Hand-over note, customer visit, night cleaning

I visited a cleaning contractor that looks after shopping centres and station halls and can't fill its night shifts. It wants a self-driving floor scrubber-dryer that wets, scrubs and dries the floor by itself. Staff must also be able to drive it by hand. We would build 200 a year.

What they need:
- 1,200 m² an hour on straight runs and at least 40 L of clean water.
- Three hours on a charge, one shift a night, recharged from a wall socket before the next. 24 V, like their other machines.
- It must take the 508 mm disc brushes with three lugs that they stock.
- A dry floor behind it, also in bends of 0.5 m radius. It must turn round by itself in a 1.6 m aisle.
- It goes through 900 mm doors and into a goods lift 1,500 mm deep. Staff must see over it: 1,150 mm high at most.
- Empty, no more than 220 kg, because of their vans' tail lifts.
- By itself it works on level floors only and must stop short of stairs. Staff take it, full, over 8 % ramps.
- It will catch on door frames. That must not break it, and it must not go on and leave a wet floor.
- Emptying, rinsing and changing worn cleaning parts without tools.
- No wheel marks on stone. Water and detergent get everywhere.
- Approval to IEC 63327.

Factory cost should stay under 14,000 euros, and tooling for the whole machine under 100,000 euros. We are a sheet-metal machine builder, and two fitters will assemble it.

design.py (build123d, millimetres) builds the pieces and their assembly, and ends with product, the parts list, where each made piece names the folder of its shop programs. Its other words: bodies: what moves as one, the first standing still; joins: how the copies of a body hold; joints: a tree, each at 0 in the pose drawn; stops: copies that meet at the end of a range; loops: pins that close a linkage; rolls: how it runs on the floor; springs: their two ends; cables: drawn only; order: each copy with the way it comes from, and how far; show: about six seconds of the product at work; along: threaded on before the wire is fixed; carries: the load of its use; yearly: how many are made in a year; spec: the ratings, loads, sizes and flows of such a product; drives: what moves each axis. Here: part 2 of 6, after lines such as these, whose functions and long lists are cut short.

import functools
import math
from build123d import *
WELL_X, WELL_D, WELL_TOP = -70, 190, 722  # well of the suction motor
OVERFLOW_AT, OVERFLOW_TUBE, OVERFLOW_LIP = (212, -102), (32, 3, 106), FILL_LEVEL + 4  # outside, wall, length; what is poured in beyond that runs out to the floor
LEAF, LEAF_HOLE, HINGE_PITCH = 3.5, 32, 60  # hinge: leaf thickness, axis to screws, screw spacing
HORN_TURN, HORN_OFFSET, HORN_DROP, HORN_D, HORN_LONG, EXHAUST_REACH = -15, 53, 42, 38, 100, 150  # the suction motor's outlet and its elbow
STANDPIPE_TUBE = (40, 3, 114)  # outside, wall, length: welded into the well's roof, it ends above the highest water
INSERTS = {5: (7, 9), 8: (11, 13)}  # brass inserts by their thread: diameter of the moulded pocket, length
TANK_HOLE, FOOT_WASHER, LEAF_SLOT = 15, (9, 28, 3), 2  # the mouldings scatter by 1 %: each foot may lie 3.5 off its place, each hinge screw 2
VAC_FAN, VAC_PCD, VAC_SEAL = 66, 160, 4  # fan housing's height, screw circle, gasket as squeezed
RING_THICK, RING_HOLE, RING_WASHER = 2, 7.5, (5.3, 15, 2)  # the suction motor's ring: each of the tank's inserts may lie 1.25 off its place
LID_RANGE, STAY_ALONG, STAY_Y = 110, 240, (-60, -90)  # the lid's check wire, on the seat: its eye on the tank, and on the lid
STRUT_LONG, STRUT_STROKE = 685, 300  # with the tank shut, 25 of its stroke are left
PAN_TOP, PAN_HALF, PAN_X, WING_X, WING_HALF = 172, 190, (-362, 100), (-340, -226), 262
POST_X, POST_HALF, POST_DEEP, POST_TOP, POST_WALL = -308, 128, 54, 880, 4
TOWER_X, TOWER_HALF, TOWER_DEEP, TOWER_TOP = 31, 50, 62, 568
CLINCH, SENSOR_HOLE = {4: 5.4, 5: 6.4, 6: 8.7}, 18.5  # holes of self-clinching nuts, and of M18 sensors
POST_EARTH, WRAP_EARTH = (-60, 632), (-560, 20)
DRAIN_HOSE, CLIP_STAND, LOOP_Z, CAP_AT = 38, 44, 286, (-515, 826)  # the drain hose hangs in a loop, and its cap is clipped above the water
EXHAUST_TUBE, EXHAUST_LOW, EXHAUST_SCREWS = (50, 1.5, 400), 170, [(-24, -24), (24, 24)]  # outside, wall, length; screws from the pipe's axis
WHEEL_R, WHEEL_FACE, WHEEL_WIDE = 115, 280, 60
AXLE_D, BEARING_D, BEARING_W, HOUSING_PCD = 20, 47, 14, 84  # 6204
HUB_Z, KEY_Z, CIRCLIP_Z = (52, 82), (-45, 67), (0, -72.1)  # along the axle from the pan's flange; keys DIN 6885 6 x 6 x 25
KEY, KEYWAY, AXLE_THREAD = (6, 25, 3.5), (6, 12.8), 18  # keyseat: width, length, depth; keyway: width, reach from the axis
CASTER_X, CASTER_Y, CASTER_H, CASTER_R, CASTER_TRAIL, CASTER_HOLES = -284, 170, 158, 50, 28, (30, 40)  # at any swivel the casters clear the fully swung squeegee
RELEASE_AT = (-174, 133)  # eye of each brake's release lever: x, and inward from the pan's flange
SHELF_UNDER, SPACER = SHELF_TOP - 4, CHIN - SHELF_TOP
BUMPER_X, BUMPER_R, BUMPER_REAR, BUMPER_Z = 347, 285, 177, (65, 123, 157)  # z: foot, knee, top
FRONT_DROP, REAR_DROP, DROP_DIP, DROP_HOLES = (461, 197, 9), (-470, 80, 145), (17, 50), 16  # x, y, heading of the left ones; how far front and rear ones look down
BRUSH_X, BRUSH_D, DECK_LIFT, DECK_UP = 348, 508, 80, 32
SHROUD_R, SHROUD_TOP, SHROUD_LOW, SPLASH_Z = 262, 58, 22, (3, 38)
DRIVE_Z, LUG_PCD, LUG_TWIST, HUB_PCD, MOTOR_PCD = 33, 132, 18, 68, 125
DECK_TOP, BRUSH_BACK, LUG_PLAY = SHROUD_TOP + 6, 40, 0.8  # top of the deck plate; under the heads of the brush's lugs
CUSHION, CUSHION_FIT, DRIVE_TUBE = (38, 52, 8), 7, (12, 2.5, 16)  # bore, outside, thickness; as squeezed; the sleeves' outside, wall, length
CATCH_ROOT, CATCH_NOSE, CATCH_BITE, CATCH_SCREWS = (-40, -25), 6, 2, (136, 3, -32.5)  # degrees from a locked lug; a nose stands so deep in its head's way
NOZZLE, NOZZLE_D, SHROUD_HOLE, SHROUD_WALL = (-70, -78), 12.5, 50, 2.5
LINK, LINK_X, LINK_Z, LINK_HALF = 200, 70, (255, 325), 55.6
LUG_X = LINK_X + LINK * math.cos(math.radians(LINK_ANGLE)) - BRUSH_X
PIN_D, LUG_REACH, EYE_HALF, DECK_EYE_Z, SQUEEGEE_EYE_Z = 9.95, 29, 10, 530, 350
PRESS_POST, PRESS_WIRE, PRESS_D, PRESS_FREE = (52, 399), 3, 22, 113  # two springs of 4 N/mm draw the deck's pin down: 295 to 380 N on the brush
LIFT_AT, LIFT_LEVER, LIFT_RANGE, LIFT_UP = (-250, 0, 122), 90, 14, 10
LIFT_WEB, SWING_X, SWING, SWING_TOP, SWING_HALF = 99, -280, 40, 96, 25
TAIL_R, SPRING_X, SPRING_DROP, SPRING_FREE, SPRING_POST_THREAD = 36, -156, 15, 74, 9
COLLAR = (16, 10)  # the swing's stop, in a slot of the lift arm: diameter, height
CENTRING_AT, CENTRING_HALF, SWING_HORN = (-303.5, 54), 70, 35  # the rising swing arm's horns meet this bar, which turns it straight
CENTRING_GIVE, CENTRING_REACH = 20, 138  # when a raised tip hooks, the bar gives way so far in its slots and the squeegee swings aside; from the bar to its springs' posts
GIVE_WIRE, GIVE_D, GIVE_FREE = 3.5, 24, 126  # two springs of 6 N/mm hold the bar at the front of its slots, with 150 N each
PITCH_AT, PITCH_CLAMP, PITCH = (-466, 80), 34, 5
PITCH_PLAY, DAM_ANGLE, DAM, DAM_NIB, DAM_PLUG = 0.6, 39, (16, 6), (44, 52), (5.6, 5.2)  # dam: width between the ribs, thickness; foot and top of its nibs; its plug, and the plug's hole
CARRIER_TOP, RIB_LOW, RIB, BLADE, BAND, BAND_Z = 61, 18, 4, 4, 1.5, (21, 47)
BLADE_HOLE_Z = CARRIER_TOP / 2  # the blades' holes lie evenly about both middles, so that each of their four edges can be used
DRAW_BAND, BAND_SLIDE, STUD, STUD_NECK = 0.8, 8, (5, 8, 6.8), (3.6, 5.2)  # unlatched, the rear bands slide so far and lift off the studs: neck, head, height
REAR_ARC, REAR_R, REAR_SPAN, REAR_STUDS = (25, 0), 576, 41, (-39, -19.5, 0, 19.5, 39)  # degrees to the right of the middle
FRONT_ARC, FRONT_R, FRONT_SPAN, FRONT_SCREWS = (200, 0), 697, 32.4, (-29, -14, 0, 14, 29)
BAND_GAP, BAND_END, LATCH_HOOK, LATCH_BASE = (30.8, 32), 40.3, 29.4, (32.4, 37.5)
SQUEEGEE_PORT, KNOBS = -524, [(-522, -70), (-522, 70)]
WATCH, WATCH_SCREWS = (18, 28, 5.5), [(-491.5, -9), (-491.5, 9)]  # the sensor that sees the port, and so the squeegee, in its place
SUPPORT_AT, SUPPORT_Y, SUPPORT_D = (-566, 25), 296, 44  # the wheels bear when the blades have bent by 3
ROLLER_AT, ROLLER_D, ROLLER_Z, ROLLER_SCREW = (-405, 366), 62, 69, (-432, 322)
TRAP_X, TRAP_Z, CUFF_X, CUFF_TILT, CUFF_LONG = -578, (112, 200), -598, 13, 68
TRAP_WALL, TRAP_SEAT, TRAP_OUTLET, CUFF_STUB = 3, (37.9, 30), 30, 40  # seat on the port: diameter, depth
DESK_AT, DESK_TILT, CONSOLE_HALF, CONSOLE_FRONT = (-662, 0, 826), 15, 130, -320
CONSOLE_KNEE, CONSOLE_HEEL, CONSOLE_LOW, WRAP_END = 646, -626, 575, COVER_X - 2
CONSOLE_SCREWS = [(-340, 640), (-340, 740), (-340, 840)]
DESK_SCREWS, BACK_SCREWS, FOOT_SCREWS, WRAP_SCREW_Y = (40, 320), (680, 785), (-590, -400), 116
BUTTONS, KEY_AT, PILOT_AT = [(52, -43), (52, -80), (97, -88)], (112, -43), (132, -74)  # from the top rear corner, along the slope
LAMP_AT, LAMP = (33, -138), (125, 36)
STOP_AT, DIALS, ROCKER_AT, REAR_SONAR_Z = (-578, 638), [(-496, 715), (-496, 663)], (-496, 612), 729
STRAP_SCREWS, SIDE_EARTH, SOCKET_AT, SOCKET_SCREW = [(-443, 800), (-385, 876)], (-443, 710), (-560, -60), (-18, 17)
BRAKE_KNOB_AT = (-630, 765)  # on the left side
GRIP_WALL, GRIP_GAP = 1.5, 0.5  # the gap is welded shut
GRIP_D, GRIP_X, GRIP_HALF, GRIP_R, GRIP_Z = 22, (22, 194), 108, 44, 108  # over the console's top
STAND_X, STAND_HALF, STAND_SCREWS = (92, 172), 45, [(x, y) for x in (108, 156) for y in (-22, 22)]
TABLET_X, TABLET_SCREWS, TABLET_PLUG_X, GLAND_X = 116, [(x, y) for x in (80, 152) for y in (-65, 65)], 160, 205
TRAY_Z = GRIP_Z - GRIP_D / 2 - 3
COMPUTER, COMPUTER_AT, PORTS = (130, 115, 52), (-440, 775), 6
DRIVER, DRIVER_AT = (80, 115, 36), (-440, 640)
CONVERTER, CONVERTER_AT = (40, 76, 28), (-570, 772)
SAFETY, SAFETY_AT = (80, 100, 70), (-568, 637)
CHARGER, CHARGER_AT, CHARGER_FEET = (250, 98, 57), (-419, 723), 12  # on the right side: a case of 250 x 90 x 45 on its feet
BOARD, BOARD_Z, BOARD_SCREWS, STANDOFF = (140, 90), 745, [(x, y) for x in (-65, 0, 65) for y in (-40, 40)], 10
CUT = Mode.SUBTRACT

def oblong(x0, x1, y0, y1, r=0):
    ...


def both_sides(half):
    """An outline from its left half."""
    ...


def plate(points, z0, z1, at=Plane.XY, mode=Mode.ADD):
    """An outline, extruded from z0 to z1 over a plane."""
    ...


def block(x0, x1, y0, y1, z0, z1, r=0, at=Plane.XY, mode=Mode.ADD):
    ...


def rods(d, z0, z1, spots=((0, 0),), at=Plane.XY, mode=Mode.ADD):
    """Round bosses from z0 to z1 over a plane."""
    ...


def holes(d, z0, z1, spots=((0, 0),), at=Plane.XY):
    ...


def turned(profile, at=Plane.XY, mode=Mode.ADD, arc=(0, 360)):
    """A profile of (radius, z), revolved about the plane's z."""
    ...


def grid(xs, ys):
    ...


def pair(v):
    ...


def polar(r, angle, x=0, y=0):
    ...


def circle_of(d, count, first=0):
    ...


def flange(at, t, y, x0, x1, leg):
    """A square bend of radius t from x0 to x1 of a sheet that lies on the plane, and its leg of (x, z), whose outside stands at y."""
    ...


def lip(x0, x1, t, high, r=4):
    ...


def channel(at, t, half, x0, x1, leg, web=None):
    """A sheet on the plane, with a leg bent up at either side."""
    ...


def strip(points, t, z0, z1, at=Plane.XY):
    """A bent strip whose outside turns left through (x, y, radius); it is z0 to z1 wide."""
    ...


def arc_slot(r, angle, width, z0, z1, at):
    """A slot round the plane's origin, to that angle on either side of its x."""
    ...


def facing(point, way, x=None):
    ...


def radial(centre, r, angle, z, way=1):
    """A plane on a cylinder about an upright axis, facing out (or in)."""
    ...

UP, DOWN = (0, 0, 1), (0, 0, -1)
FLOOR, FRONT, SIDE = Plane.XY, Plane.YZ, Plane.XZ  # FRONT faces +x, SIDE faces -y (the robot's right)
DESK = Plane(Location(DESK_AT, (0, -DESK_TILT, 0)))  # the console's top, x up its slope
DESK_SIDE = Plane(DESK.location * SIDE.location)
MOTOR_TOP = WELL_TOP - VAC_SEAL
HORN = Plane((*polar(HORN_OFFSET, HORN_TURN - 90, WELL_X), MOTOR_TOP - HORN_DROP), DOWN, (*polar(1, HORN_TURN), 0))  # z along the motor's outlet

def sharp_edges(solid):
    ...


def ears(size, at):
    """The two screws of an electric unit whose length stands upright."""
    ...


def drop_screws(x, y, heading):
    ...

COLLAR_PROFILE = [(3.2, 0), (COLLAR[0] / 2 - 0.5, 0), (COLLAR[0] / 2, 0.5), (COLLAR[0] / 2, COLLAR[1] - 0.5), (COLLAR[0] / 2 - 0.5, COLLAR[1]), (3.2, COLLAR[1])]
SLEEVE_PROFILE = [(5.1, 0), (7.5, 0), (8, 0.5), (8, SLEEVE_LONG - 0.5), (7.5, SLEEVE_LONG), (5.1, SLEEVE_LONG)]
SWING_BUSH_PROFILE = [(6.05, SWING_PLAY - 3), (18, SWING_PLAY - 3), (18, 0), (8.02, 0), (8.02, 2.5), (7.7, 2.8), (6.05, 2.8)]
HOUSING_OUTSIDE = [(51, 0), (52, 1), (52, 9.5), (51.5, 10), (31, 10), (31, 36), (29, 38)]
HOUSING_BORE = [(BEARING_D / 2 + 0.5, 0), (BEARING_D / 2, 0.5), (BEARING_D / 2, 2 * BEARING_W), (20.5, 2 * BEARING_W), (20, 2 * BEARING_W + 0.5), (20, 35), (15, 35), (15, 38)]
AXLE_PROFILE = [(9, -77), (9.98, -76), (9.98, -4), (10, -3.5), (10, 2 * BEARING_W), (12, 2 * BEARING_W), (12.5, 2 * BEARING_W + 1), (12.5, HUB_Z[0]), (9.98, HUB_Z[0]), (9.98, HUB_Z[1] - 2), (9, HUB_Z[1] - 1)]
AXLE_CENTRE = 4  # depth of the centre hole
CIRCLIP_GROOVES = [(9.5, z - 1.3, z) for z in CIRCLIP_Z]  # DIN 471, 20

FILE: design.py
HUB_LOW, HUB_FLANGE = DRIVE_Z - CUSHION_FIT, DRIVE_Z + 4 + CUSHION_FIT
HUB_PROFILE = [(18, HUB_LOW), (19, HUB_LOW + 1), (19, HUB_FLANGE), (41, HUB_FLANGE), (41.5, HUB_FLANGE + 0.5), (41.5, HUB_FLANGE + 8), (16, HUB_FLANGE + 8), (16, HUB_FLANGE + 12)]
SPRING_POST_PROFILE, SPRING_POST_GROOVE = [(6, 0), (6, -19.5), (5.5, -20)], (4.5, -SPRING_DROP - 1.75, -SPRING_DROP + 1.75)
PIVOT_GRIP, CENTRING_GRIP, FLOAT_GRIP, CLEVIS_GRIP = LINK_HALF + 0.4, CENTRING_HALF - 5.5, EYE_HALF + 4.9, EYE_HALF + 7.2  # half the free length
PRESS_Y, GIVE_Y = TOWER_HALF - 4 - SPRING_DROP, CENTRING_HALF - 4 - SPRING_DROP
CLIP_R, CLIP_GROOVE = 4, 1.05  # DIN 6799 8


def pin_profile(grip):
    r, end = PIN_D / 2, grip + 3.6
    return [(r - 0.6, -end), (r, 0.6 - end), (r, end - 0.6), (r - 0.6, end)]


CLEVIS_PROFILE = [*pin_profile(CLEVIS_GRIP)[:2], (PIN_D / 2, CLEVIS_GRIP), (9, CLEVIS_GRIP), (9, CLEVIS_GRIP + 3), (8, CLEVIS_GRIP + 4)]  # ISO 2341


def roller_profile(d):
    return [(4.1, 0), (d / 2 - 2, 0), (d / 2, 2), (d / 2, 13.6), (d / 2 - 2, 15.6), (4.1, 15.6)]


def to_axis(profile):
    return [(0, profile[0][1]), *profile, (0, profile[-1][1])]


def groove(r, z0, z1):
    turned(oblong(r, r + 5, z0, z1), mode=CUT)


def blind_thread(d, pitch, z, deep, way=-1):
    """A tapped hole that runs from z along z's way, with the drill's point under it."""
    core, floor = (d - pitch) / 2, deep + 4 * pitch
    turned([(0, z), (d / 2, z), (d / 2, z + way * deep), (core, z + way * deep), (core, z + way * floor), (0, z + way * (floor + 0.6 * core))], mode=CUT)


def make_bearing_housing():
    with BuildPart() as housing:
        turned(HOUSING_OUTSIDE + HOUSING_BORE[::-1])
        holes(9, -1, 11, circle_of(HOUSING_PCD, 4, 45))
    return housing.part


def make_axle():
    low = AXLE_PROFILE[0][1]
    with BuildPart() as axle:
        turned(to_axis(AXLE_PROFILE))
        turned([(0, low), (AXLE_CENTRE * math.tan(math.radians(30)), low), (0, low + AXLE_CENTRE)], mode=CUT)
        for seat in CIRCLIP_GROOVES:
            groove(*seat)
        blind_thread(8, 1.25, AXLE_PROFILE[-1][1], AXLE_THREAD)
        for z in KEY_Z:
            with BuildSketch(FRONT.offset(AXLE_D / 2 - KEY[2])):
                with Locations((0, z)):
                    SlotOverall(KEY[1], KEY[0], rotation=90)
            extrude(amount=5, mode=CUT)
    return axle.part


def clipped_pin(grip):
    with BuildPart() as pin:
        turned(to_axis(pin_profile(grip)))
        groove(CLIP_R, grip, grip + CLIP_GROOVE)
        groove(CLIP_R, -grip - CLIP_GROOVE, -grip)
    return pin.part


def make_pivot_pin():
    return clipped_pin(PIVOT_GRIP)


CENTRING_PROFILE, CENTRING_HOOK_R = pin_profile(CENTRING_HALF + 1), 3.5
CENTRING_GROOVES = [(r, z0, z1) for r, a, b in ((CENTRING_HOOK_R, GIVE_Y - 2, GIVE_Y + 2), (CLIP_R, CENTRING_GRIP, CENTRING_GRIP + CLIP_GROOVE)) for z0, z1 in ((a, b), (-b, -a))]


def make_centring_bar():
    """The springs hook into its inner grooves; its clips run between the lugs, so that it can skew in its slots"""
    with BuildPart() as bar:
        turned(to_axis(CENTRING_PROFILE))
        for seat in CENTRING_GROOVES:
            groove(*seat)
    return bar.part


def make_clevis_pin():
    with BuildPart() as pin:
        turned(to_axis(CLEVIS_PROFILE))
        groove(CLIP_R, -CLEVIS_GRIP - CLIP_GROOVE, -CLEVIS_GRIP)
    return pin.part


FLOAT_HOOK_R = 3.4
FLOAT_PIN_GROOVES = [(r, z0, z1) for r, a, b in ((FLOAT_HOOK_R, PRESS_Y - 1.75, PRESS_Y + 1.75), (CLIP_R, FLOAT_GRIP, FLOAT_GRIP + CLIP_GROOVE)) for z0, z1 in ((a, b), (-b, -a))]


def make_float_pin():
    """Carries the deck's actuator; the springs hook into its outer grooves."""
    with BuildPart() as pin:
        turned(to_axis(pin_profile(PRESS_Y + 2)))
        for seat in FLOAT_PIN_GROOVES:
            groove(*seat)
    return pin.part


def make_pin_sleeve():
    with BuildPart() as sleeve:
        turned(SLEEVE_PROFILE)
    return sleeve.part


# ---------------------------------------------------------------- brush deck
def make_deck_link():
    """About its rear pivot."""
    drop, start, end = 26, 45, LINK - 50
    leg = [(start, 8), (end, 8), (end, 12), (LINK + 14, 12, 12), (LINK + 14, drop + 14, 12), (-14, drop + 14, 12), (-14, 12, 12), (start, 12)]
    with BuildPart() as link:
        channel(FLOOR.offset(-drop), 4, LINK_HALF, start, end, leg)
        holes(12, -60, 60, grid((0, LINK / 2, LINK), [0]), SIDE)
    return link.part


def make_deck_plate():
    with BuildPart() as deck:
        plate(both_sides([(66, 66, 14), (LUG_X - 50, 66, 14)]), SHROUD_TOP, DECK_TOP)
        holes(60.2, 0, 100)
        holes(9, 0, 100, circle_of(MOTOR_PCD, 4, 45))
    return deck.part


def make_deck_lug():
    low, high = (z - DECK_LIFT / 2 for z in LINK_Z)
    with BuildPart() as lug:
        plate([(LUG_X - 42, DECK_TOP), (LUG_X + 12, DECK_TOP), (LUG_X + 16, low), (LUG_X + 16, high + 16, 14), (LUG_X - 18, high + 16, 14), (LUG_X - 26, low)], -2, 2, SIDE)
        holes(10.2, -3, 3, grid([LUG_X], (low, high)), SIDE)
    return lug.part


def shroud_profile(wall):
    return [(0, SHROUD_TOP - wall), (SHROUD_R - 26 - wall * 0.31, SHROUD_TOP - wall, 12 - wall), (SHROUD_R - wall, SHROUD_TOP - 17 - wall * 0.55, 9 - wall), (SHROUD_R - wall, SHROUD_LOW)]


def make_shroud():
    with BuildPart() as shroud:
        turned(shroud_profile(0) + shroud_profile(SHROUD_WALL)[::-1])
        holes(SHROUD_HOLE, 0, 100)
        holes(9, 0, 100, circle_of(MOTOR_PCD, 4, 45))
        holes(NOZZLE_D, 0, 100, [NOZZLE])
    return shroud.part


def make_splash_skirt():
    with BuildPart() as skirt:
        turned(oblong(SHROUD_R - 0.4, SHROUD_R + 2.6, SPLASH_Z[0], SPLASH_Z[1] - 2), arc=(-179.5, 179.5))
    return skirt.part


def make_brush_hub():
    (_, low), (_, top) = HUB_PROFILE[0], HUB_PROFILE[-1]
    with BuildPart() as hub:
        turned([(AXLE_D / 2, low), *HUB_PROFILE, (AXLE_D / 2, top)])
        block(0, KEYWAY[1], *pair(KEYWAY[0] / 2), low - 1, top + 1, mode=CUT)  # DIN 6885
        holes(6, DRIVE_Z, top, circle_of(HUB_PCD, 4, 45))
    return hub.part


def make_drive_plate():
    """The brush's three lugs rise through the keyholes and twist into the slots, against the way it is driven."""
    with BuildPart() as disc:
        rods(LUG_PCD + 42, 0, 4)
        holes(CUSHION[0] + 0.6, -1, 5)
        holes(DRIVE_TUBE[0] + 0.8, -1, 5, circle_of(HUB_PCD, 4, 45))
        for a in (0, 120, 240):
            arc_slot(LUG_PCD / 2, LUG_TWIST / 2, 12.8, -1, 5, Plane(Rot(0, 0, a + LUG_TWIST / 2)))
            holes(22, -1, 5, [polar(LUG_PCD / 2, a + LUG_TWIST)])
        holes(4, -1, 5, circle_of(*CATCH_SCREWS))
    return disc.part


def make_lug_catch():
    """On the drive plate: the round noses of three spring fingers click in behind the lugs' heads. About 10 N at the brush's rim twist it on or off."""
    head, nose = LUG_PCD / 2 + 10, 4
    with BuildPart() as catch:
        turned(oblong(44, 53, 0, 4))
        for a in (0, 120, 240):
            turned(oblong(52, head + 7, 0, 4), arc=(a + CATCH_ROOT[0], a + CATCH_ROOT[1]))
            turned(oblong(head + 1, head + 7, 0, 4), arc=(a + CATCH_ROOT[1], a + CATCH_NOSE + 1))
            rods(2 * nose, 0, 4, [polar(head + nose - CATCH_BITE, a + CATCH_NOSE)])
        holes(4.5, -1, 5, circle_of(*CATCH_SCREWS))
    return catch.part


def make_hub_cushion():
    bore, d, thick = CUSHION
    with BuildPart() as cushion:
        turned(oblong(bore / 2, d / 2, *pair(thick / 2)))
    return cushion.part


def make_hub_washer():
    with BuildPart() as washer:
        rods(CUSHION[1] + 2, 0, 3)
        holes(8.4, -1, 4)
    return washer.part


def make_drive_sleeve():
    d, wall, length = DRIVE_TUBE
    with BuildPart() as tube:
        turned(oblong(d / 2 - wall, d / 2, 0, length))
    return tube.part


# ---------------------------------------------------------------- squeegee
def make_lift_arm():
    x, _, z = LIFT_AT
    rear, front, edge = x - LIFT_LEVER - 15, x + 15, LINK_HALF - 8
    with BuildPart() as arm:
        channel(FLOOR.offset(LIFT_WEB), 4, LINK_HALF, rear, front, lip(rear, front, 4, z - LIFT_WEB + 14, 12),
                both_sides([(SPRING_X + 10, 11, 8), (front + 24, 26), (front + 10, edge), (rear, edge)]))
        holes(12, -60, 60, [(x, z), (x - LIFT_LEVER, z)], SIDE)
        holes(10.2, 0, 200, [(SWING_X, 0)])
        holes(6.6, 0, 200, [(SPRING_X, 0)])
        arc_slot(TAIL_R, SWING - 0.8, COLLAR[0] + 1, LIFT_WEB - 1, LIFT_WEB + 5, Plane.XY.shift_origin((SWING_X, 0, 0)))
    return arm.part


def make_swing_arm():
    rear, front, edge = PITCH_AT[0] - 12, SWING_X + 18, SWING_HALF - 6
    web = both_sides([(SWING_X + TAIL_R + 10, 12, 6), (front + 6, edge), (rear, edge)])
    deep, horn = SWING_TOP - PITCH_AT[1] + 9, SWING_TOP - SWING_HORN
    leg = [(rear, 6), (front, 6), (front, horn, 6), (SWING_X, horn, 3), (SWING_X, deep, 4), (rear, deep, 6)]
    with BuildPart() as arm:
        channel(facing((0, 0, SWING_TOP), DOWN), 3, SWING_HALF, rear, front, leg, web)
        holes(16, 0, 200, [(SWING_X, 0)])
        holes(6.6, 0, 200, [(SWING_X + TAIL_R, 0)])
        holes(6.1, -30, 30, [PITCH_AT], SIDE)
        holes(CLINCH[6], 0, 30, [(PITCH_AT[0] + PITCH_CLAMP, PITCH_AT[1])], SIDE)
    return arm.part


def make_swing_bush():
    with BuildPart() as bush:
        turned(SWING_BUSH_PROFILE)
    return bush.part


def make_thrust_washer():
    """Goes in greased"""
    with BuildPart() as washer:
        rods(54, 0, LIFT_WEB - SWING_TOP)
        holes(12.3, -1, 5)
    return washer.part


def make_spring_post():
    with BuildPart() as post:
        turned(to_axis(SPRING_POST_PROFILE))
        groove(*SPRING_POST_GROOVE)
        blind_thread(6, 1, 0, SPRING_POST_THREAD)
    return post.part


def make_stop_collar():
    with BuildPart() as collar:
        turned(COLLAR_PROFILE)
    return collar.part


# The tension springs' hooks go round post and pin, and lie in the far side of their grooves; lengths count to the middle of the hooks' wire
SPRING_D, SPRING_WIRE = 16, 2
SPRING_HOOK = SPRING_POST_GROOVE[0] + SPRING_WIRE / 2
SPRING_ENDS = Vector(SWING_X + TAIL_R - SPRING_HOOK, 0, SWING_TOP - 3 - SPRING_DROP), Vector(SPRING_X + SPRING_HOOK, 0, LIFT_WEB - SPRING_DROP)
SPRING_LONG = round((SPRING_ENDS[1] - SPRING_ENDS[0]).length, 1)
DECK_EYE, SQUEEGEE_EYE = (TOWER_X + 4 + LUG_REACH, 0, DECK_EYE_Z), (POST_X - POST_WALL - LUG_REACH, 0, SQUEEGEE_EYE_Z)
PRESS_WAY = Vector(DECK_EYE[0] - PRESS_POST[0], 0, DECK_EYE_Z - PRESS_POST[1]).normalized()
PRESS_ENDS = Vector(PRESS_POST[0], 0, PRESS_POST[1]) - PRESS_WAY * (SPRING_POST_GROOVE[0] + PRESS_WIRE / 2), Vector(DECK_EYE) + PRESS_WAY * (FLOAT_HOOK_R + PRESS_WIRE / 2)
PRESS_LONG = round((PRESS_ENDS[1] - PRESS_ENDS[0]).length, 1)
GIVE_POST = (CENTRING_AT[0] + CENTRING_REACH, CENTRING_AT[1])
GIVE_ENDS = [Vector(x, 0, CENTRING_AT[1]) for x in (CENTRING_AT[0] - CENTRING_HOOK_R - GIVE_WIRE / 2, GIVE_POST[0] + SPRING_POST_GROOVE[0] + GIVE_WIRE / 2)]
GIVE_LONG = (GIVE_ENDS[1] - GIVE_ENDS[0]).length


def make_deck_spring():
    with BuildPart() as spring:
        turned(oblong(PRESS_D / 2 - PRESS_WIRE, PRESS_D / 2, 0, PRESS_LONG))
    return spring.part


def make_centring_spring():
    with BuildPart() as spring:
        turned(oblong(SPRING_D / 2 - SPRING_WIRE, SPRING_D / 2, 0, SPRING_LONG))
    return spring.part


def make_bar_spring():
    with BuildPart() as spring:
        turned(oblong(GIVE_D / 2 - GIVE_WIRE, GIVE_D / 2, 0, GIVE_LONG))
    return spring.part


def make_pitch_bracket():
    """The knobs clamp the squeegee in slots that are open to the rear: a tip that hooks pulls it off at about 160 N, before neck or swing stop yield"""
    half, rear, front = SWING_HALF + 3.05 + PITCH_PLAY / 2, PITCH_AT[0] - 10, PITCH_AT[0] + PITCH_CLAMP + 12
    web = both_sides([(front, half - 6), (rear - 4, half - 6, 3), (rear - 4, 50, 10), (KNOBS[0][0] + 14, 92, 8), (KNOBS[0][0] - 18, 92, 8), (KNOBS[0][0] - 18, 23, 4), (SQUEEGEE_PORT + 23, 23, 22)])
    with BuildPart() as bracket:
        channel(Plane((0, PITCH_PLAY / 2, CARRIER_TOP)), 3, half, rear, front, lip(rear, front, 3, PITCH_AT[1] - CARRIER_TOP + 12, 6), web)
        for x, y in KNOBS:
            plate(both_sides([(3.4, 3.4, 3.3), (-8, 3.4), (-19, 6.5)]), 0, 100, FLOOR.shift_origin((x, y, 0)), CUT)
        holes(3, 0, 100, WATCH_SCREWS)
        holes(6.1, -30, 30, [PITCH_AT], SIDE)
        arc_slot(PITCH_CLAMP, PITCH - 0.5, 6.6, 0, 30, SIDE.shift_origin((PITCH_AT[0], 0, PITCH_AT[1])))
    return bracket.part


def bow(centre, r0, r1, z0, z1, start, end, mode=Mode.ADD):
    """A strip along one of the squeegee's arcs; angles count to the right from its middle."""
    turned(oblong(r0, r1, z0, z1), Plane.XY.shift_origin((*centre, 0)), mode, (180 + start, 180 + end))


def band_holes(d, centre, r, angles):
    for a in angles:
        holes(d, -12, 12, at=radial(centre, r, 180 + a, BLADE_HOLE_Z))


def keyhole(angle, way, play=0):
    """In a rear band, over a stud; the latch draws the band that way."""
    neck, head, _ = STUD
    seat = radial(REAR_ARC, REAR_R + BLADE, 180 + angle, BLADE_HOLE_Z)
    block(*sorted((-way * (neck / 2 + play), way * BAND_SLIDE)), *pair(neck / 2 + 0.2), -3, 3, neck / 2, seat, CUT)
    holes(head + 0.8, -3, 3, [(way * BAND_SLIDE, 0)], seat)


STUD_PROFILE = [(STUD[0] / 2 - 0.5, -RIB), (STUD[0] / 2, 0.5 - RIB), (STUD[0] / 2, 0), (STUD[1] / 2, 0), (STUD[1] / 2, STUD[2] - 0.5), (STUD[1] / 2 - 0.5, STUD[2])]


def make_blade_stud():
    """Plug-welded into the rear rib: the blade hangs on its shoulder, the band behind its head."""
    with BuildPart() as stud:
        turned(to_axis(STUD_PROFILE))
        groove(STUD[0] / 2, *STUD_NECK)
    return stud.part


def make_squeegee_top():
    rear, front = (polar(r, 180 + a, *c) for c, r, a in ((REAR_ARC, REAR_R, REAR_SPAN), (FRONT_ARC, FRONT_R, FRONT_SPAN + 0.4)))
    with BuildPart() as top:
        with BuildSketch(FLOOR.offset(CARRIER_TOP - 3)):
            with BuildLine():
                for (x, y), middle in ((rear, REAR_ARC[0] - REAR_R), (front, FRONT_ARC[0] - FRONT_R)):
                    ThreePointArc((x, y), (middle, 0), (x, -y))
                for s in pair(1):
                    Line((rear[0], s * rear[1]), (front[0], s * front[1]))
            make_face()
        extrude(amount=3)
        holes(35, 0, 100, [(SQUEEGEE_PORT, 0)])
        holes(6.6, 0, 100, KNOBS)
        holes(6.2, 0, 100, grid(ROLLER_AT[:1], pair(ROLLER_AT[1])))
        holes(5.5, 0, 100, grid(ROLLER_SCREW[:1], pair(ROLLER_SCREW[1])))
        holes(DAM_PLUG[1], 0, 100, [(seat.origin.X, seat.origin.Y) for seat in DAM_SEATS])
    return top.part


def dam_slots():
    """The dams' nibs click into the ribs; the blades cover these slots."""
    low, high = DAM_NIB
    for seat in DAM_SEATS:
        block(low - 0.2, high + 0.2, *pair(DAM[0] / 2 + RIB + 2), *pair(DAM[1] / 2 + 0.3), at=seat, mode=CUT)


def make_rear_rib():
    with BuildPart() as rib:
        bow(REAR_ARC, REAR_R - RIB, REAR_R, RIB_LOW, CARRIER_TOP - 3, *pair(REAR_SPAN - 0.2))
        band_holes(STUD[0] + 0.2, REAR_ARC, REAR_R, REAR_STUDS)
        dam_slots()
    return rib.part


def make_front_rib():
    with BuildPart() as rib:
        bow(FRONT_ARC, FRONT_R, FRONT_R + RIB, RIB_LOW, CARRIER_TOP - 3, *pair(FRONT_SPAN))
        band_holes(4, FRONT_ARC, FRONT_R, FRONT_SCREWS)
        dam_slots()
    return rib.part


def make_rear_blade():
    with BuildPart() as blade:
        bow(REAR_ARC, REAR_R, REAR_R + BLADE, 0, CARRIER_TOP, *pair(REAR_SPAN + 0.6))
        band_holes(STUD[1], REAR_ARC, REAR_R, REAR_STUDS)
    return blade.part


def make_front_blade():
    with BuildPart() as blade:
        bow(FRONT_ARC, FRONT_R - BLADE, FRONT_R, 0, CARRIER_TOP, *pair(FRONT_SPAN + 0.6))
        band_holes(4.5, FRONT_ARC, FRONT_R, FRONT_SCREWS)
        for a in range(-28, 29, 8):  # the water comes in through these notches
            for z in (0, CARRIER_TOP):
                bow(FRONT_ARC, FRONT_R - 6, FRONT_R + 2, z - 10, z + 10, a - 0.3, a + 0.3, CUT)
    return blade.part


def make_dam():
    """Shuts an end of the channel between the blades, down to the floor; it is pushed in and pulled out by hand."""
    half, (low, high) = DAM[0] / 2, DAM_NIB
    with BuildPart() as dam:
        plate(both_sides([(CARRIER_TOP - 3, half), (high, half), (low + 2, half + 1), (low, half + 1), (low, half),
                          (RIB_LOW - 0.2, half), (RIB_LOW - 0.2, half + RIB), (0, half + RIB)]), *pair(DAM[1] / 2))
        rods(DAM_PLUG[0], CARRIER_TOP - 4, CARRIER_TOP - 0.2, at=FRONT)  # sits tight in the squeegee's top, under the roller arm
    return dam.part


def make_long_band():
    r, z = REAR_R + BLADE, sum(BAND_Z) / 2
    with BuildPart() as band:
        bow(REAR_ARC, r, r + DRAW_BAND, *BAND_Z, -BAND_END, BAND_GAP[0])
        keyhole(REAR_STUDS[0], 1)
        for a in REAR_STUDS[1:-1]:
            keyhole(a, 1, 3)
        bow(REAR_ARC, r - 1, r + 3, z - 6, z + 6, LATCH_HOOK - 0.4, LATCH_HOOK + 0.2, CUT)
    return band.part


def make_short_band():
    with BuildPart() as band:
        bow(REAR_ARC, REAR_R + BLADE, REAR_R + BLADE + DRAW_BAND, *BAND_Z, BAND_GAP[1], BAND_END)
        keyhole(REAR_STUDS[-1], -1)
    return band.part


def make_front_band():
    with BuildPart() as band:
        bow(FRONT_ARC, FRONT_R - BLADE - BAND, FRONT_R - BLADE, *BAND_Z, *pair(FRONT_SPAN - 1))
        band_holes(4.5, FRONT_ARC, FRONT_R, FRONT_SCREWS)
    return band.part


PORT_TUBE, RISER_TUBE, SLEEVE_TUBE = (38, 1.5, 80), (40, 3, 240), (12, 3, VAC_FAN + VAC_SEAL)  # outside, wall, length


def make_port():
    d, wall, length = PORT_TUBE
    with BuildPart() as port:
        turned(oblong(d / 2 - wall, d / 2, 0, length))
    return port.part


def make_wheel_bracket():
    x, z = SUPPORT_AT
    with BuildPart() as bracket:
        plate([(-466, CARRIER_TOP), (-436, CARRIER_TOP), (-436, CARRIER_TOP + 25, 8), (x - 12, CARRIER_TOP + 12, 8), (x - 12, z - 12, 10), (x + 12, z - 12, 10), (-488, CARRIER_TOP + 2), (-466, CARRIER_TOP + 2)], -1.5, 1.5, SIDE)
        holes(6.1, -2, 2, [SUPPORT_AT], SIDE)
    return bracket.part


def make_support_wheel():
    with BuildPart() as wheel:
        turned(roller_profile(SUPPORT_D))
    return wheel.part


def make_roller():
    with BuildPart() as roller:
        turned(roller_profile(ROLLER_D))
    return roller.part


ROLLER_SPAN = math.dist(ROLLER_AT, ROLLER_SCREW)


def make_roller_arm():
    """About the roller, on the squeegee's top; its shoulder keeps lint off the roller."""
    with BuildPart() as arm:
        block(-ROLLER_SPAN - 14, 10, -9, 9, 0, ROLLER_Z - CARRIER_TOP, 8)
        block(-ROLLER_SPAN - 14, -ROLLER_D / 2 - 2, -9, 9, 0, 30, 6)
        fillet(arm.faces().sort_by(Axis.Z)[-1].edges(), 3)
        holes(8.4, -1, 31)
        holes(5.5, -1, 31, [(-ROLLER_SPAN, 0)])
        holes(10, 7, 31, [(-ROLLER_SPAN, 0)])
    return arm.part


CUFF = Plane(Location((CUFF_X, 0, TRAP_Z[1]), (0, CUFF_TILT, 0)))


TRAP_FOOT = Plane.XY.shift_origin((SQUEEGEE_PORT, 0, 0)).offset(CARRIER_TOP + 10)


def trap_body(wall=0):
    neck = TRAP_Z[1] - 22 - TRAP_FOOT.origin.Z
    with BuildPart() as body:
        block(TRAP_X - 50 + wall, TRAP_X + 50 - wall, *pair(42 - wall), TRAP_Z[0] + wall, TRAP_Z[1] - wall, 36 - wall)
        fillet(body.edges().filter_by(Plane.XY), 10 - wall)
        turned([(0, wall), (21.5 - wall, wall), (21.5 - wall, 18), (24 - wall, 28), (24 - wall, neck - wall, 20 - wall), (0, neck - wall)], TRAP_FOOT)
        turned([(0, -14), (19 - wall, -14), (19 - wall, CUFF_STUB - wall), (0, CUFF_STUB - wall)], CUFF)
        fillet([e for e in sharp_edges(body.part) if TRAP_Z[0] - 1 < e.center().Z < TRAP_Z[1] + 10], 3 + wall)
    return body.part


def make_trap():
    """Catches what runs back from the hose: the port stands up in it as a weir, the outlet leaves its roof."""
    with BuildPart() as trap:
        add(trap_body())
        add(trap_body(TRAP_WALL), mode=CUT)
        holes(TRAP_SEAT[0], -1, TRAP_SEAT[1], at=TRAP_FOOT)
        holes(TRAP_OUTLET, CUFF_STUB - 10, CUFF_STUB + 1, at=CUFF)
    return trap.part


# ---------------------------------------------------------------- console
def console_section(inset):
    """The console's side, inset from its wrap: from the front of the top, round the back, to the front of the foot."""
    rear, slope = DESK_AT[0] + inset, math.tan(math.radians(DESK_TILT))
    top = lambda x: DESK_AT[2] + (x - DESK_AT[0]) * slope - inset * math.hypot(1, slope)
    return [(CONSOLE_FRONT, top(CONSOLE_FRONT)), (rear, top(rear)), (rear, CONSOLE_KNEE + inset * 0.24), (CONSOLE_HEEL + inset * 0.61, CONSOLE_LOW + inset), (CONSOLE_FRONT, CONSOLE_LOW + inset)]


def wrap_screws():
    """The wrap's three screwed faces, looking out, each with its screws along it."""
    back, foot = facing((DESK_AT[0], 0, 0), (-1, 0, 0), UP), facing((0, 0, CONSOLE_LOW), DOWN)
    return [(DESK, DESK_SCREWS), (back, BACK_SCREWS), (foot, FOOT_SCREWS)]


def console_side(s):
    """The plate on the side s (1: left), with a lip under each screwed face of the wrap."""
    plate(console_section(6), *sorted((-s * CONSOLE_HALF, s * (2 - CONSOLE_HALF))), SIDE)
    for face, (first, last) in wrap_screws():
        side = Plane(face.origin - face.z_dir * 102 + Vector(0, s * CONSOLE_HALF, 0), face.x_dir, (0, -s, 0))
        flange(side, 2, 100 * side.y_dir.dot(face.z_dir), first - 18, last + 18, lip(first - 18, last + 18, 2, 23))
        holes(CLINCH[4], -5, -1, grid((first, last), [s * WRAP_SCREW_Y * face.y_dir.Y]), face)
    holes(5.5, -140, 140, CONSOLE_SCREWS, SIDE)
    holes(CLINCH[4], -140, 140, [(LAMP_AT[0] + d, LAMP_AT[1]) for d in pair(LAMP[0] / 2 - 8)], DESK_SIDE)
    holes(8, -140, 140, [LAMP_AT], DESK_SIDE)
    holes(CLINCH[5], -140, 140, STRAP_SCREWS, SIDE)


def desk_cutouts():
    holes(22.3, 120, 140, [*BUTTONS, KEY_AT], DESK_SIDE)
    holes(8.3, 120, 140, [PILOT_AT], DESK_SIDE)


def strip_cutouts(rocker=20):
    holes(22.3, 120, 140, DIALS, SIDE)
    block(ROCKER_AT[0] - rocker / 2, ROCKER_AT[0] + rocker / 2, ROCKER_AT[1] - 10, ROCKER_AT[1] + 10, 120, 140, 0, SIDE, CUT)


def make_console_right():
    with BuildPart() as side:
        console_side(-1)
        desk_cutouts()
        strip_cutouts()
        holes(22.3, 120, 140, [STOP_AT], SIDE)
        holes(4.5, 120, 140, [SIDE_EARTH, *ears(CHARGER, CHARGER_AT)], SIDE)
    return side.part


LEFT_UNITS = [(COMPUTER, COMPUTER_AT), (DRIVER, DRIVER_AT), (CONVERTER, CONVERTER_AT), (SAFETY, SAFETY_AT)]


def make_console_left():
    with BuildPart() as side:
        console_side(1)
        holes(4.5, -140, -120, [p for unit in LEFT_UNITS for p in ears(*unit)], SIDE)
        holes(22.3, -140, -120, [BRAKE_KNOB_AT], SIDE)
        holes(CLINCH[5], -140, -120, [CAP_AT], SIDE)
    return side.part


def make_console_wrap():
    first, *corners, last = console_section(0)
    slant = Vector(CONSOLE_HEEL - DESK_AT[0], 0, CONSOLE_LOW - CONSOLE_KNEE).normalized()
    chin = Plane((DESK_AT[0], 0, CONSOLE_KNEE), slant, (slant.Z, 0, -slant.X))
    with BuildPart() as wrap:
        strip([first, *((*p, 4) for p in corners), (WRAP_END, CONSOLE_LOW)], 2, -CONSOLE_HALF, CONSOLE_HALF, SIDE)
        for face, spots in wrap_screws():
            holes(4.5, -3, 1, grid(spots, pair(WRAP_SCREW_Y)), face)
        holes(5.5, -3, 1, STAND_SCREWS, DESK)
        holes(16.2, -3, 1, [(GLAND_X, 0)], DESK)
        holes(SENSOR_HOLE, DESK_AT[0] - 1, DESK_AT[0] + 3, [(0, REAR_SONAR_Z)], FRONT)
        holes(4.5, CONSOLE_LOW - 1, CONSOLE_LOW + 3, [WRAP_EARTH, *((SOCKET_AT[0] + d, SOCKET_AT[1]) for d in pair(46)), *drop_screws(*REAR_DROP)])
        holes(16, CONSOLE_LOW - 1, CONSOLE_LOW + 3, [SOCKET_AT])
        holes(10, CONSOLE_LOW - 1, CONSOLE_LOW + 3, grid(REAR_DROP[:1], pair(REAR_DROP[1])))  # the sensors' leads pass
        for x in (16, 28):  # vents
            block(x, x + 7, -100, 100, -3, 1, 3, chin, CUT)
    return wrap.part


def make_switch_plate():
    with BuildPart() as panel:
        block(8, 158, -110, -8, CONSOLE_HALF, CONSOLE_HALF + 2, 3, DESK_SIDE)
        desk_cutouts()
    return panel.part


def make_dial_plate():
    with BuildPart() as panel:
        block(ROCKER_AT[0] - 26, ROCKER_AT[0] + 26, 584, 738, CONSOLE_HALF, CONSOLE_HALF + 2, 3, SIDE)
        strip_cutouts(22)
    return panel.part


STRAP_PITCH = math.dist(*STRAP_SCREWS)


def make_side_strap():
    with BuildPart() as strap:
        block(-48, STRAP_PITCH + 12, -8, 8, 0, 4, 7)
        holes(5.5, -1, 5, [(0, 0), (STRAP_PITCH, 0)])
    return strap.part

def make_handle():
    """Over the console's top; its ends meet in the middle of the front bar."""
    with BuildPart() as handle:
        with BuildLine(FLOOR.offset(GRIP_Z)) as loop:
            FilletPolyline((GRIP_X[1], GRIP_GAP / 2), (GRIP_X[1], GRIP_HALF), (GRIP_X[0], GRIP_HALF), (GRIP_X[0], -GRIP_HALF), (GRIP_X[1], -GRIP_HALF), (GRIP_X[1], -GRIP_GAP / 2), radius=GRIP_R)
        with BuildSketch(facing((GRIP_X[1], GRIP_GAP / 2, GRIP_Z), (0, 1, 0))):
            Circle(GRIP_D / 2)
            Circle(GRIP_D / 2 - GRIP_WALL, mode=CUT)
        sweep(path=loop.wire())
    return handle.part


def make_handle_tray():
    with BuildPart() as tray:
        plate(both_sides([(GRIP_X[1] + 4, GRIP_HALF + 4, GRIP_R + 4), (GRIP_X[0] + 36, GRIP_HALF + 4, 8)]), TRAY_Z, TRAY_Z + 3)
        holes(4.5, 0, 200, TABLET_SCREWS)
        holes(14, 0, 200, [(TABLET_PLUG_X, 0)])
    return tray.part


def make_handle_stand():
    x0, x1 = STAND_X
    with BuildPart() as stand:
        channel(FLOOR, 3, STAND_HALF, x0, x1, [(x0, 6), (x1, 6), (x1 - 14, TRAY_Z / 2, 30), (x1, TRAY_Z), (x0, TRAY_Z), (x0 + 14, TRAY_Z / 2, 30)])
        holes(5.5, -1, 4, STAND_SCREWS)
    return stand.part


def make_io_board():
    with BuildPart() as board:
        block(*pair(BOARD[0] / 2), *pair(BOARD[1] / 2), 0, 1.6)
        holes(3.2, -1, 2, BOARD_SCREWS)
    return board.part


# ---------------------------------------------------------------- suction
def make_motor_ring():
    with BuildPart() as ring:
        rods(VAC_PCD + 18, 0, RING_THICK)
        holes(92.4, -1, 4)
        holes(RING_HOLE, -1, 4, circle_of(VAC_PCD, 3))
    return ring.part


def make_motor_gasket():
    with BuildPart() as gasket:
        turned(oblong(26, 55, 0, 6))
    return gasket.part


def make_motor_sleeve():
    """Sets the squeeze of the motor's gasket."""
    d, wall, length = SLEEVE_TUBE
    with BuildPart() as sleeve:
        turned(oblong(d / 2 - wall, d / 2, 0, length))
    return sleeve.part


def make_riser():
    d, wall, length = RISER_TUBE
    with BuildPart() as riser:
        turned(oblong(d / 2 - wall, d / 2, 0, length))
    return riser.part


def make_standpipe():
    d, wall, length = STANDPIPE_TUBE
    with BuildPart() as tube:
        turned(oblong(d / 2 - wall, d / 2, 0, length))
    return tube.part


def make_overflow_pipe():
    d, wall, length = OVERFLOW_TUBE
    with BuildPart() as tube:
        turned(oblong(d / 2 - wall, d / 2, 0, length))
    return tube.part


def make_exhaust_pipe():
    """Leads the suction motor's wet air past the batteries and through the pan, to the floor ahead of the squeegee"""
    d, wall, length = EXHAUST_TUBE
    with BuildPart() as pipe:
        turned(oblong(d / 2 - wall, d / 2, 0, length))
    return pipe.part


def make_exhaust_foot():
    with BuildPart() as foot:
        block(*pair(32), *pair(32), 0, 3, 8)
        holes(EXHAUST_TUBE[0] + 0.2, -1, 4)
        holes(5.5, -1, 4, EXHAUST_SCREWS)
    return foot.part


# ---------------------------------------------------------------- bought: standard parts
PITCHES = {3: 0.5, 4: 0.7, 5: 0.8, 6: 1, 8: 1.25, 10: 1.5, 12: 1.5, 18: 1, 22: 1.5}
CAP_HEAD, BUTTON_HEAD = {3: 5.5, 4: 7, 5: 8.5, 6: 10, 8: 13}, {4: 7.6, 5: 9.5, 8: 14}
KEY_SIZE = {3: 2.5, 4: 3, 5: 4, 6: 5, 8: 6}


def hexagon(flats):
    return circle_of(flats / math.cos(math.radians(30)), 6)


def revolved(profile):
    with BuildPart() as part:
        turned(profile)
    return part.part


def ring(bore, d, z0, z1):
    return revolved(oblong(bore / 2, d / 2, z0, z1))


@functools.cache
def screw(standard, d, length):
    r = d / 2
    with BuildPart() as part:
        turned([(0, -length), (r - 0.12 * min(d, 5), -length), (r, 0.12 * min(d, 5) - length), (r, 0), (0, 0)])
        if standard == "ISO4762":
            turned([(0, 0), (CAP_HEAD[d] / 2, 0), (CAP_HEAD[d] / 2, 0.9 * d), (CAP_HEAD[d] / 2 - 0.1 * d, d), (0, d)])
            plate(hexagon(KEY_SIZE[d]), 0.45 * d, d, mode=CUT)
        elif standard == "ISO7380":
            turned([(0, 0), (BUTTON_HEAD[d] / 2, 0), (BUTTON_HEAD[d] / 2, 0.22 * d, 0.2 * d), (0.38 * d, 0.55 * d), (0, 0.55 * d)])
            plate(hexagon(0.62 * d), 0.2 * d, d, mode=CUT)
        elif standard == "ISO10642":
            turned([(0, 0), (1.12 * d, 0), (0, -1.12 * d)])
            plate(hexagon(0.6 * d), -0.44 * d, 1, mode=CUT)
        else:
            plate(hexagon(13), 0, 5.3)
    return part.part


def shoulder_screw(d, long, thread, tip, head):
    with BuildPart() as part:
        turned(to_axis([(thread / 2, -long - tip), (thread / 2, -long), (d / 2 - 0.02, -long), (d / 2 - 0.02, 0), (head[0] / 2, 0), (head[0] / 2, head[1])]))
        plate(hexagon(d / 2), head[1] / 2, head[1], mode=CUT)
    return part.part


def nut(d, flats, high, collar=None):
    with BuildPart() as part:
        plate(hexagon(flats), 0, high)
        if collar:
            turned(to_axis([(flats * 0.47, high), (flats * 0.4, collar)]))
        holes(d, 0, 20)
    return part.part


def clinch_nut(d, body, high=2):
    return revolved([(d / 2, -0.9), (CLINCH[d] / 2, -0.9), (CLINCH[d] / 2, 0), (body / 2, 0), (body / 2, high), (d / 2, high)])


def make_e_clip():
    with BuildPart() as clip:
        rods(16, 0, 1)
        holes(8, 0, 1)
        plate(both_sides([(9, 5), (2, 3.3), (0, 3.3)]), 0, 1, mode=CUT)
    return clip.part


def make_circlip():
    with BuildPart() as clip:
        turned(oblong(CIRCLIP_GROOVES[0][0], 12.2, -1.2, 0), arc=(10, 350))
    return clip.part


def make_key():
    with BuildPart() as key:
        with BuildSketch(FRONT.offset(AXLE_D / 2 - KEY[2])):
            SlotOverall(KEY[1], KEY[0], rotation=90)
        extrude(amount=6)
    return key.part


def make_standoff():
    with BuildPart() as post:
        plate(hexagon(5.5), 0, STANDOFF)
        rods(3, -6, 0)
        holes(3, 3, STANDOFF)
    return post.part


def insert(d):
    """Set hot: its two opposed knurls stand 0.25 deep in the boss, and the melt fills the groove between them. It is drawn plain"""
    pocket, long = INSERTS[d]
    return ring(d, pocket + 0.08, -long, 0)


def make_buffer():
    """Waisted, 5 N/mm in shear: about 120 N on the bumper work its switches."""
    high = SHELF_UNDER - SPACER - BUMPER_Z[2]
    with BuildPart() as buffer:
        turned(to_axis([(12.5, 0), (12.5, 3), (7, 8, 5), (7, high - 8, 5), (12.5, high - 3), (12.5, high)]))
        holes(8, 0, 10)
        holes(8, 13, 30)
    return buffer.part


def make_star_knob(stud):
    with BuildPart() as knob:
        rods(14, 0, 14)
        rods(24, 14, 26)
        rods(12, 14, 26, circle_of(24, 5, 90))
        rods(6, -stud, 0)
    return knob.part


def make_thumb_screw():
    """DIN 653, M4 x 10."""
    return revolved(to_axis([(1.5, -10), (2, -9.5), (2, 0), (7.6, 0), (8, 0.4), (8, 3.1), (7.6, 3.5)]))


def make_hinge_leaf(stop=False):
    """Axis along y; the leaf lies under z = 0, and its mate is the same, turned over."""
    half, sink = HINGE_PITCH / 2 + 15, [(5.6, 0), (2.65, -2.95), (2.65, -LEAF)]
    with BuildPart() as leaf:
        block(LEAF + 0.5, LEAF_HOLE + 10, -half, half, -LEAF, 0, 1)
        for y0, y1 in ((-half, -half / 2 - 0.1), (0.1, half / 2 - 0.1)):
            rods(2 * LEAF, -y1, -y0, at=SIDE)
            block(0, LEAF + 2, y0, y1, -LEAF, 0)
        if stop:
            back = polar(LEAF, 90 + LID_RANGE)
            plate([(0, -LEAF), (0, 0), back, polar(8, LID_RANGE, *back), (-10, 6), (-10, -LEAF)], half / 2 + 0.1, half, SIDE)
        holes(3.56, -half, half, at=SIDE)
        for y in pair(HINGE_PITCH / 2):
            for end in pair(LEAF_SLOT):
                turned(to_axis(sink), Plane.XY.shift_origin((LEAF_HOLE, y + end, 0)), CUT)
            plate([(LEAF_HOLE + s * r, z) for s in pair(1) for r, z in sink[::s]], -y - LEAF_SLOT, LEAF_SLOT - y, SIDE, CUT)
    return leaf.part


def make_hinge_pin():
    half = HINGE_PITCH / 2 + 15
    return revolved(to_axis([(1.75, -half), (1.75, half - 10), (1.8, half - 10), (1.8, half), (2.8, half), (2.8, half + 1.5)]))


def make_traction_motor():
    """Along the axle from the pan's flange: flat gearhead, motor, brake with its release lever, and encoder."""
    with BuildPart() as motor:
        block(-150, 52, -50, 50, -72, -4, 12)
        block(-146, -50, -48, 48, -118, -72, 10)
        rods(84, -148, -118, [(-98, 0)])
        rods(56, -168, -148, [(-98, 0)])
        block(-52, -38, -11, 11, -110, -84)  # plug
        block(RELEASE_AT[0] - 7, -130, -6, 6, -RELEASE_AT[1] - 2, 2 - RELEASE_AT[1], 3)
        holes(6, -140, -126, [(RELEASE_AT[0], 0)])
        holes(35.2, -73, 0)
        holes(8, -20, 0, circle_of(HOUSING_PCD, 4, 45))
    return motor.part


def make_traction_output():
    with BuildPart() as shaft:
        turned([(AXLE_D / 2, CIRCLIP_Z[1]), (17.5, CIRCLIP_Z[1]), (17.5, -5), (14, -5), (14, -1.25), (AXLE_D / 2, -1.25)])
        block(0, KEYWAY[1], *pair(KEYWAY[0] / 2), -73, 0, mode=CUT)
    return shaft.part


def make_wheel_centre():
    face, back = WHEEL_FACE - PAN_HALF, WHEEL_FACE - PAN_HALF - WHEEL_WIDE
    with BuildPart() as centre:
        turned([(AXLE_D / 2, HUB_Z[0]), (22, HUB_Z[0]), (26, face - 12, 6), (92, face - 12, 6), (94, back), (101, back), (101, face, 2), (95, face, 2),
                (91, face - 4, 4), (27, face - 2, 3), (22, HUB_Z[1]), (AXLE_D / 2, HUB_Z[1])])
        turned([(81, face - 6), (87, face - 6), (86, face - 1, 1.5), (82, face - 1, 1.5)])  # ring on its face
        block(0, KEYWAY[1], *pair(KEYWAY[0] / 2), 0, 100, mode=CUT)
    return centre.part


def make_tyre():
    face, back = WHEEL_FACE - PAN_HALF, WHEEL_FACE - PAN_HALF - WHEEL_WIDE
    return revolved([(101, back), (WHEEL_R, back, 8), (WHEEL_R, face - 1, 8), (101, face - 1)])


def make_caster_plate():
    with BuildPart() as top:
        block(-40, 40, -50, 50, -4, 0, 8)
        rods(64, -12, -4)
        rods(20, -22, -12)
        rods(30, -25, -22)
        holes(9, -4, 0, grid(*map(pair, CASTER_HOLES)))
    return top.part


def make_caster_fork():
    axle = (-CASTER_TRAIL, CASTER_R - CASTER_H)
    with BuildPart() as fork:
        rods(72, -21.9, -12.1)
        for y in pair(20):
            plate([(-29, -20), (29, -20), (27, -40, 20), (axle[0] + 12, axle[1] - 14, 10), (axle[0] - 15, axle[1] - 14, 10), (-36, -50, 30)], y - 2, y + 2, SIDE)
        rods(12, -22, 22, [axle], SIDE)
        for y in (-28, 22):
            plate([(axle[0] + x, axle[1] + z) for x, z in hexagon(17)], y, y + 6, SIDE)
        holes(20.1, -23, 0)
    return fork.part


def make_caster_wheel():
    return revolved([(6.05, -17.8), (14, -17.8), (16, -9), (36, -9), (39, -16), (CASTER_R, -16, 5), (CASTER_R, 16, 5), (39, 16), (36, 9), (16, 9), (14, 17.8), (6.05, 17.8)])


def make_brush_motor():
    z = DECK_TOP
    with BuildPart() as motor:
        block(-56, 56, -56, 56, z, z + 14, 10)
        turned(to_axis([(30, z - 3.5), (30, z), (52, z), (52, z + 84), (65, z + 92), (65, z + 262), (61, z + 266), (61, z + 292, 10)]))
        block(-14, 14, 60, 74, z + 226, z + 256, 3)  # terminal box
        holes(25.1, 0, z + 40)
        holes(8, z, z + 13, circle_of(MOTOR_PCD, 4, 45))
    return motor.part


def make_brush_shaft():
    low, top = HUB_LOW + 1, HUB_PROFILE[-1][1]
    with BuildPart() as shaft:
        turned(to_axis([(9.98, low), (9.98, top), (12.5, top), (12.5, DECK_TOP + 39.9)]))
        block(7, 12.5, -2.98, 2.98, low + 2, top - 2)
        holes(8, low, low + 18)
    return shaft.part


def make_brush():
    """It hangs by its lugs; on the floor, its seat rises against the drive plate."""
    r, seat, head = BRUSH_D / 2, DRIVE_Z - LUG_PLAY, DRIVE_Z + 4
    with BuildPart() as brush:
        turned([(45, 24), (122, 24), (118, 0), (r, 0), (r - 12, 24), (r - 9, 24), (r - 9, 34), (r - 30, BRUSH_BACK), (116, BRUSH_BACK), (112, 31), (98, 31), (94, BRUSH_BACK),
                (90, BRUSH_BACK), (88, seat), (45, seat)])
        holes(10, 20, 35, circle_of(210, 12))  # from the gutter to the floor
        for x, y in circle_of(LUG_PCD, 3):
            turned(to_axis([(6, seat), (6, head), (9, head), (10, head + 1), (10, head + 4), (9, head + 5)]), FLOOR.shift_origin((x, y, 0)))
    return brush.part


def make_skirt_clamp():
    with BuildPart() as clamp:
        turned(oblong(SHROUD_R + 2.3, SHROUD_R + 3.1, SHROUD_LOW + 1, SHROUD_LOW + 13))
        block(-SHROUD_R - 12, -SHROUD_R - 2.7, -20, 20, SHROUD_LOW + 1, SHROUD_LOW + 13, 3)  # hand latch
    return clamp.part


ACTUATOR_CASE, ACTUATOR_MOTOR, ACTUATOR_NECK = 185, 38, 36


def make_actuator(x, y):
    """From its fixed eye down z; the motor lies beside the tube, toward x, y."""
    x, y = ACTUATOR_MOTOR * x, ACTUATOR_MOTOR * y
    with BuildPart() as case:
        plate([(-10, -ACTUATOR_NECK), (10, -ACTUATOR_NECK), (10, 10, 9), (-10, 10, 9)], -EYE_HALF, EYE_HALF, SIDE)
        block(-18, 18 + x, -18, 18 + y, -ACTUATOR_NECK - 30, -ACTUATOR_NECK, 12)
        rods(30, -ACTUATOR_CASE, -60)
        rods(36, -146, -60, [(x, y)])
        holes(20.1, -ACTUATOR_CASE, -62)
        holes(10.05, -20, 20, at=SIDE)
    return case.part


def make_actuator_rod():
    with BuildPart() as rod:
        rods(20, 8, 138)
        plate([(-10, -10, 9), (10, -10, 9), (10, 12), (-10, 12)], -EYE_HALF, EYE_HALF, SIDE)
        holes(10.05, -20, 20, at=SIDE)
    return rod.part


STRUT_EYE = 9.8


def make_gas_spring():
    """Down z from its upper eye."""
    with BuildPart() as tube:
        rods(20, *pair(STRUT_EYE), at=SIDE)
        rods(10, -26, -6)
        rods(18, -STRUT_STROKE - 55, -25)
        holes(8.1, -STRUT_STROKE - 56, -27)
        holes(10.1, *pair(STRUT_EYE + 1), at=SIDE)
    return tube.part


def make_gas_rod():
    with BuildPart() as rod:
        rods(20, *pair(STRUT_EYE), at=SIDE)
        rods(8, 6, STRUT_LONG - STRUT_STROKE - 27)
        holes(10.1, *pair(STRUT_EYE + 1), at=SIDE)
    return rod.part


def make_suction_motor():
    """Down from its inlet face: two fan stages with their tangential outlet, and the motor, which its own fan cools with dry air from the bay."""
    horn = Plane(Pos(-WELL_X, 0, -MOTOR_TOP) * HORN.location)
    with BuildPart() as motor:
        turned([(0, -12), (19, -12), (19, 0), (72.5, 0, 6), (72.5, -VAC_FAN, 3), (46, -VAC_FAN), (46, -160, 8), (16, -160), (16, -172, 3), (0, -172)])
        rods(HORN_D, 0, HORN_LONG, at=horn)
        holes(HORN_D - 4, 60, HORN_LONG, at=horn)
        for a in range(0, 360, 60):
            block(-12, 12, -5, 5, -4, 1, 0, radial((0, 0), 46, a, -VAC_FAN - 18), CUT)
        holes(14, -161, -155, circle_of(62, 4, 45))
    return motor.part
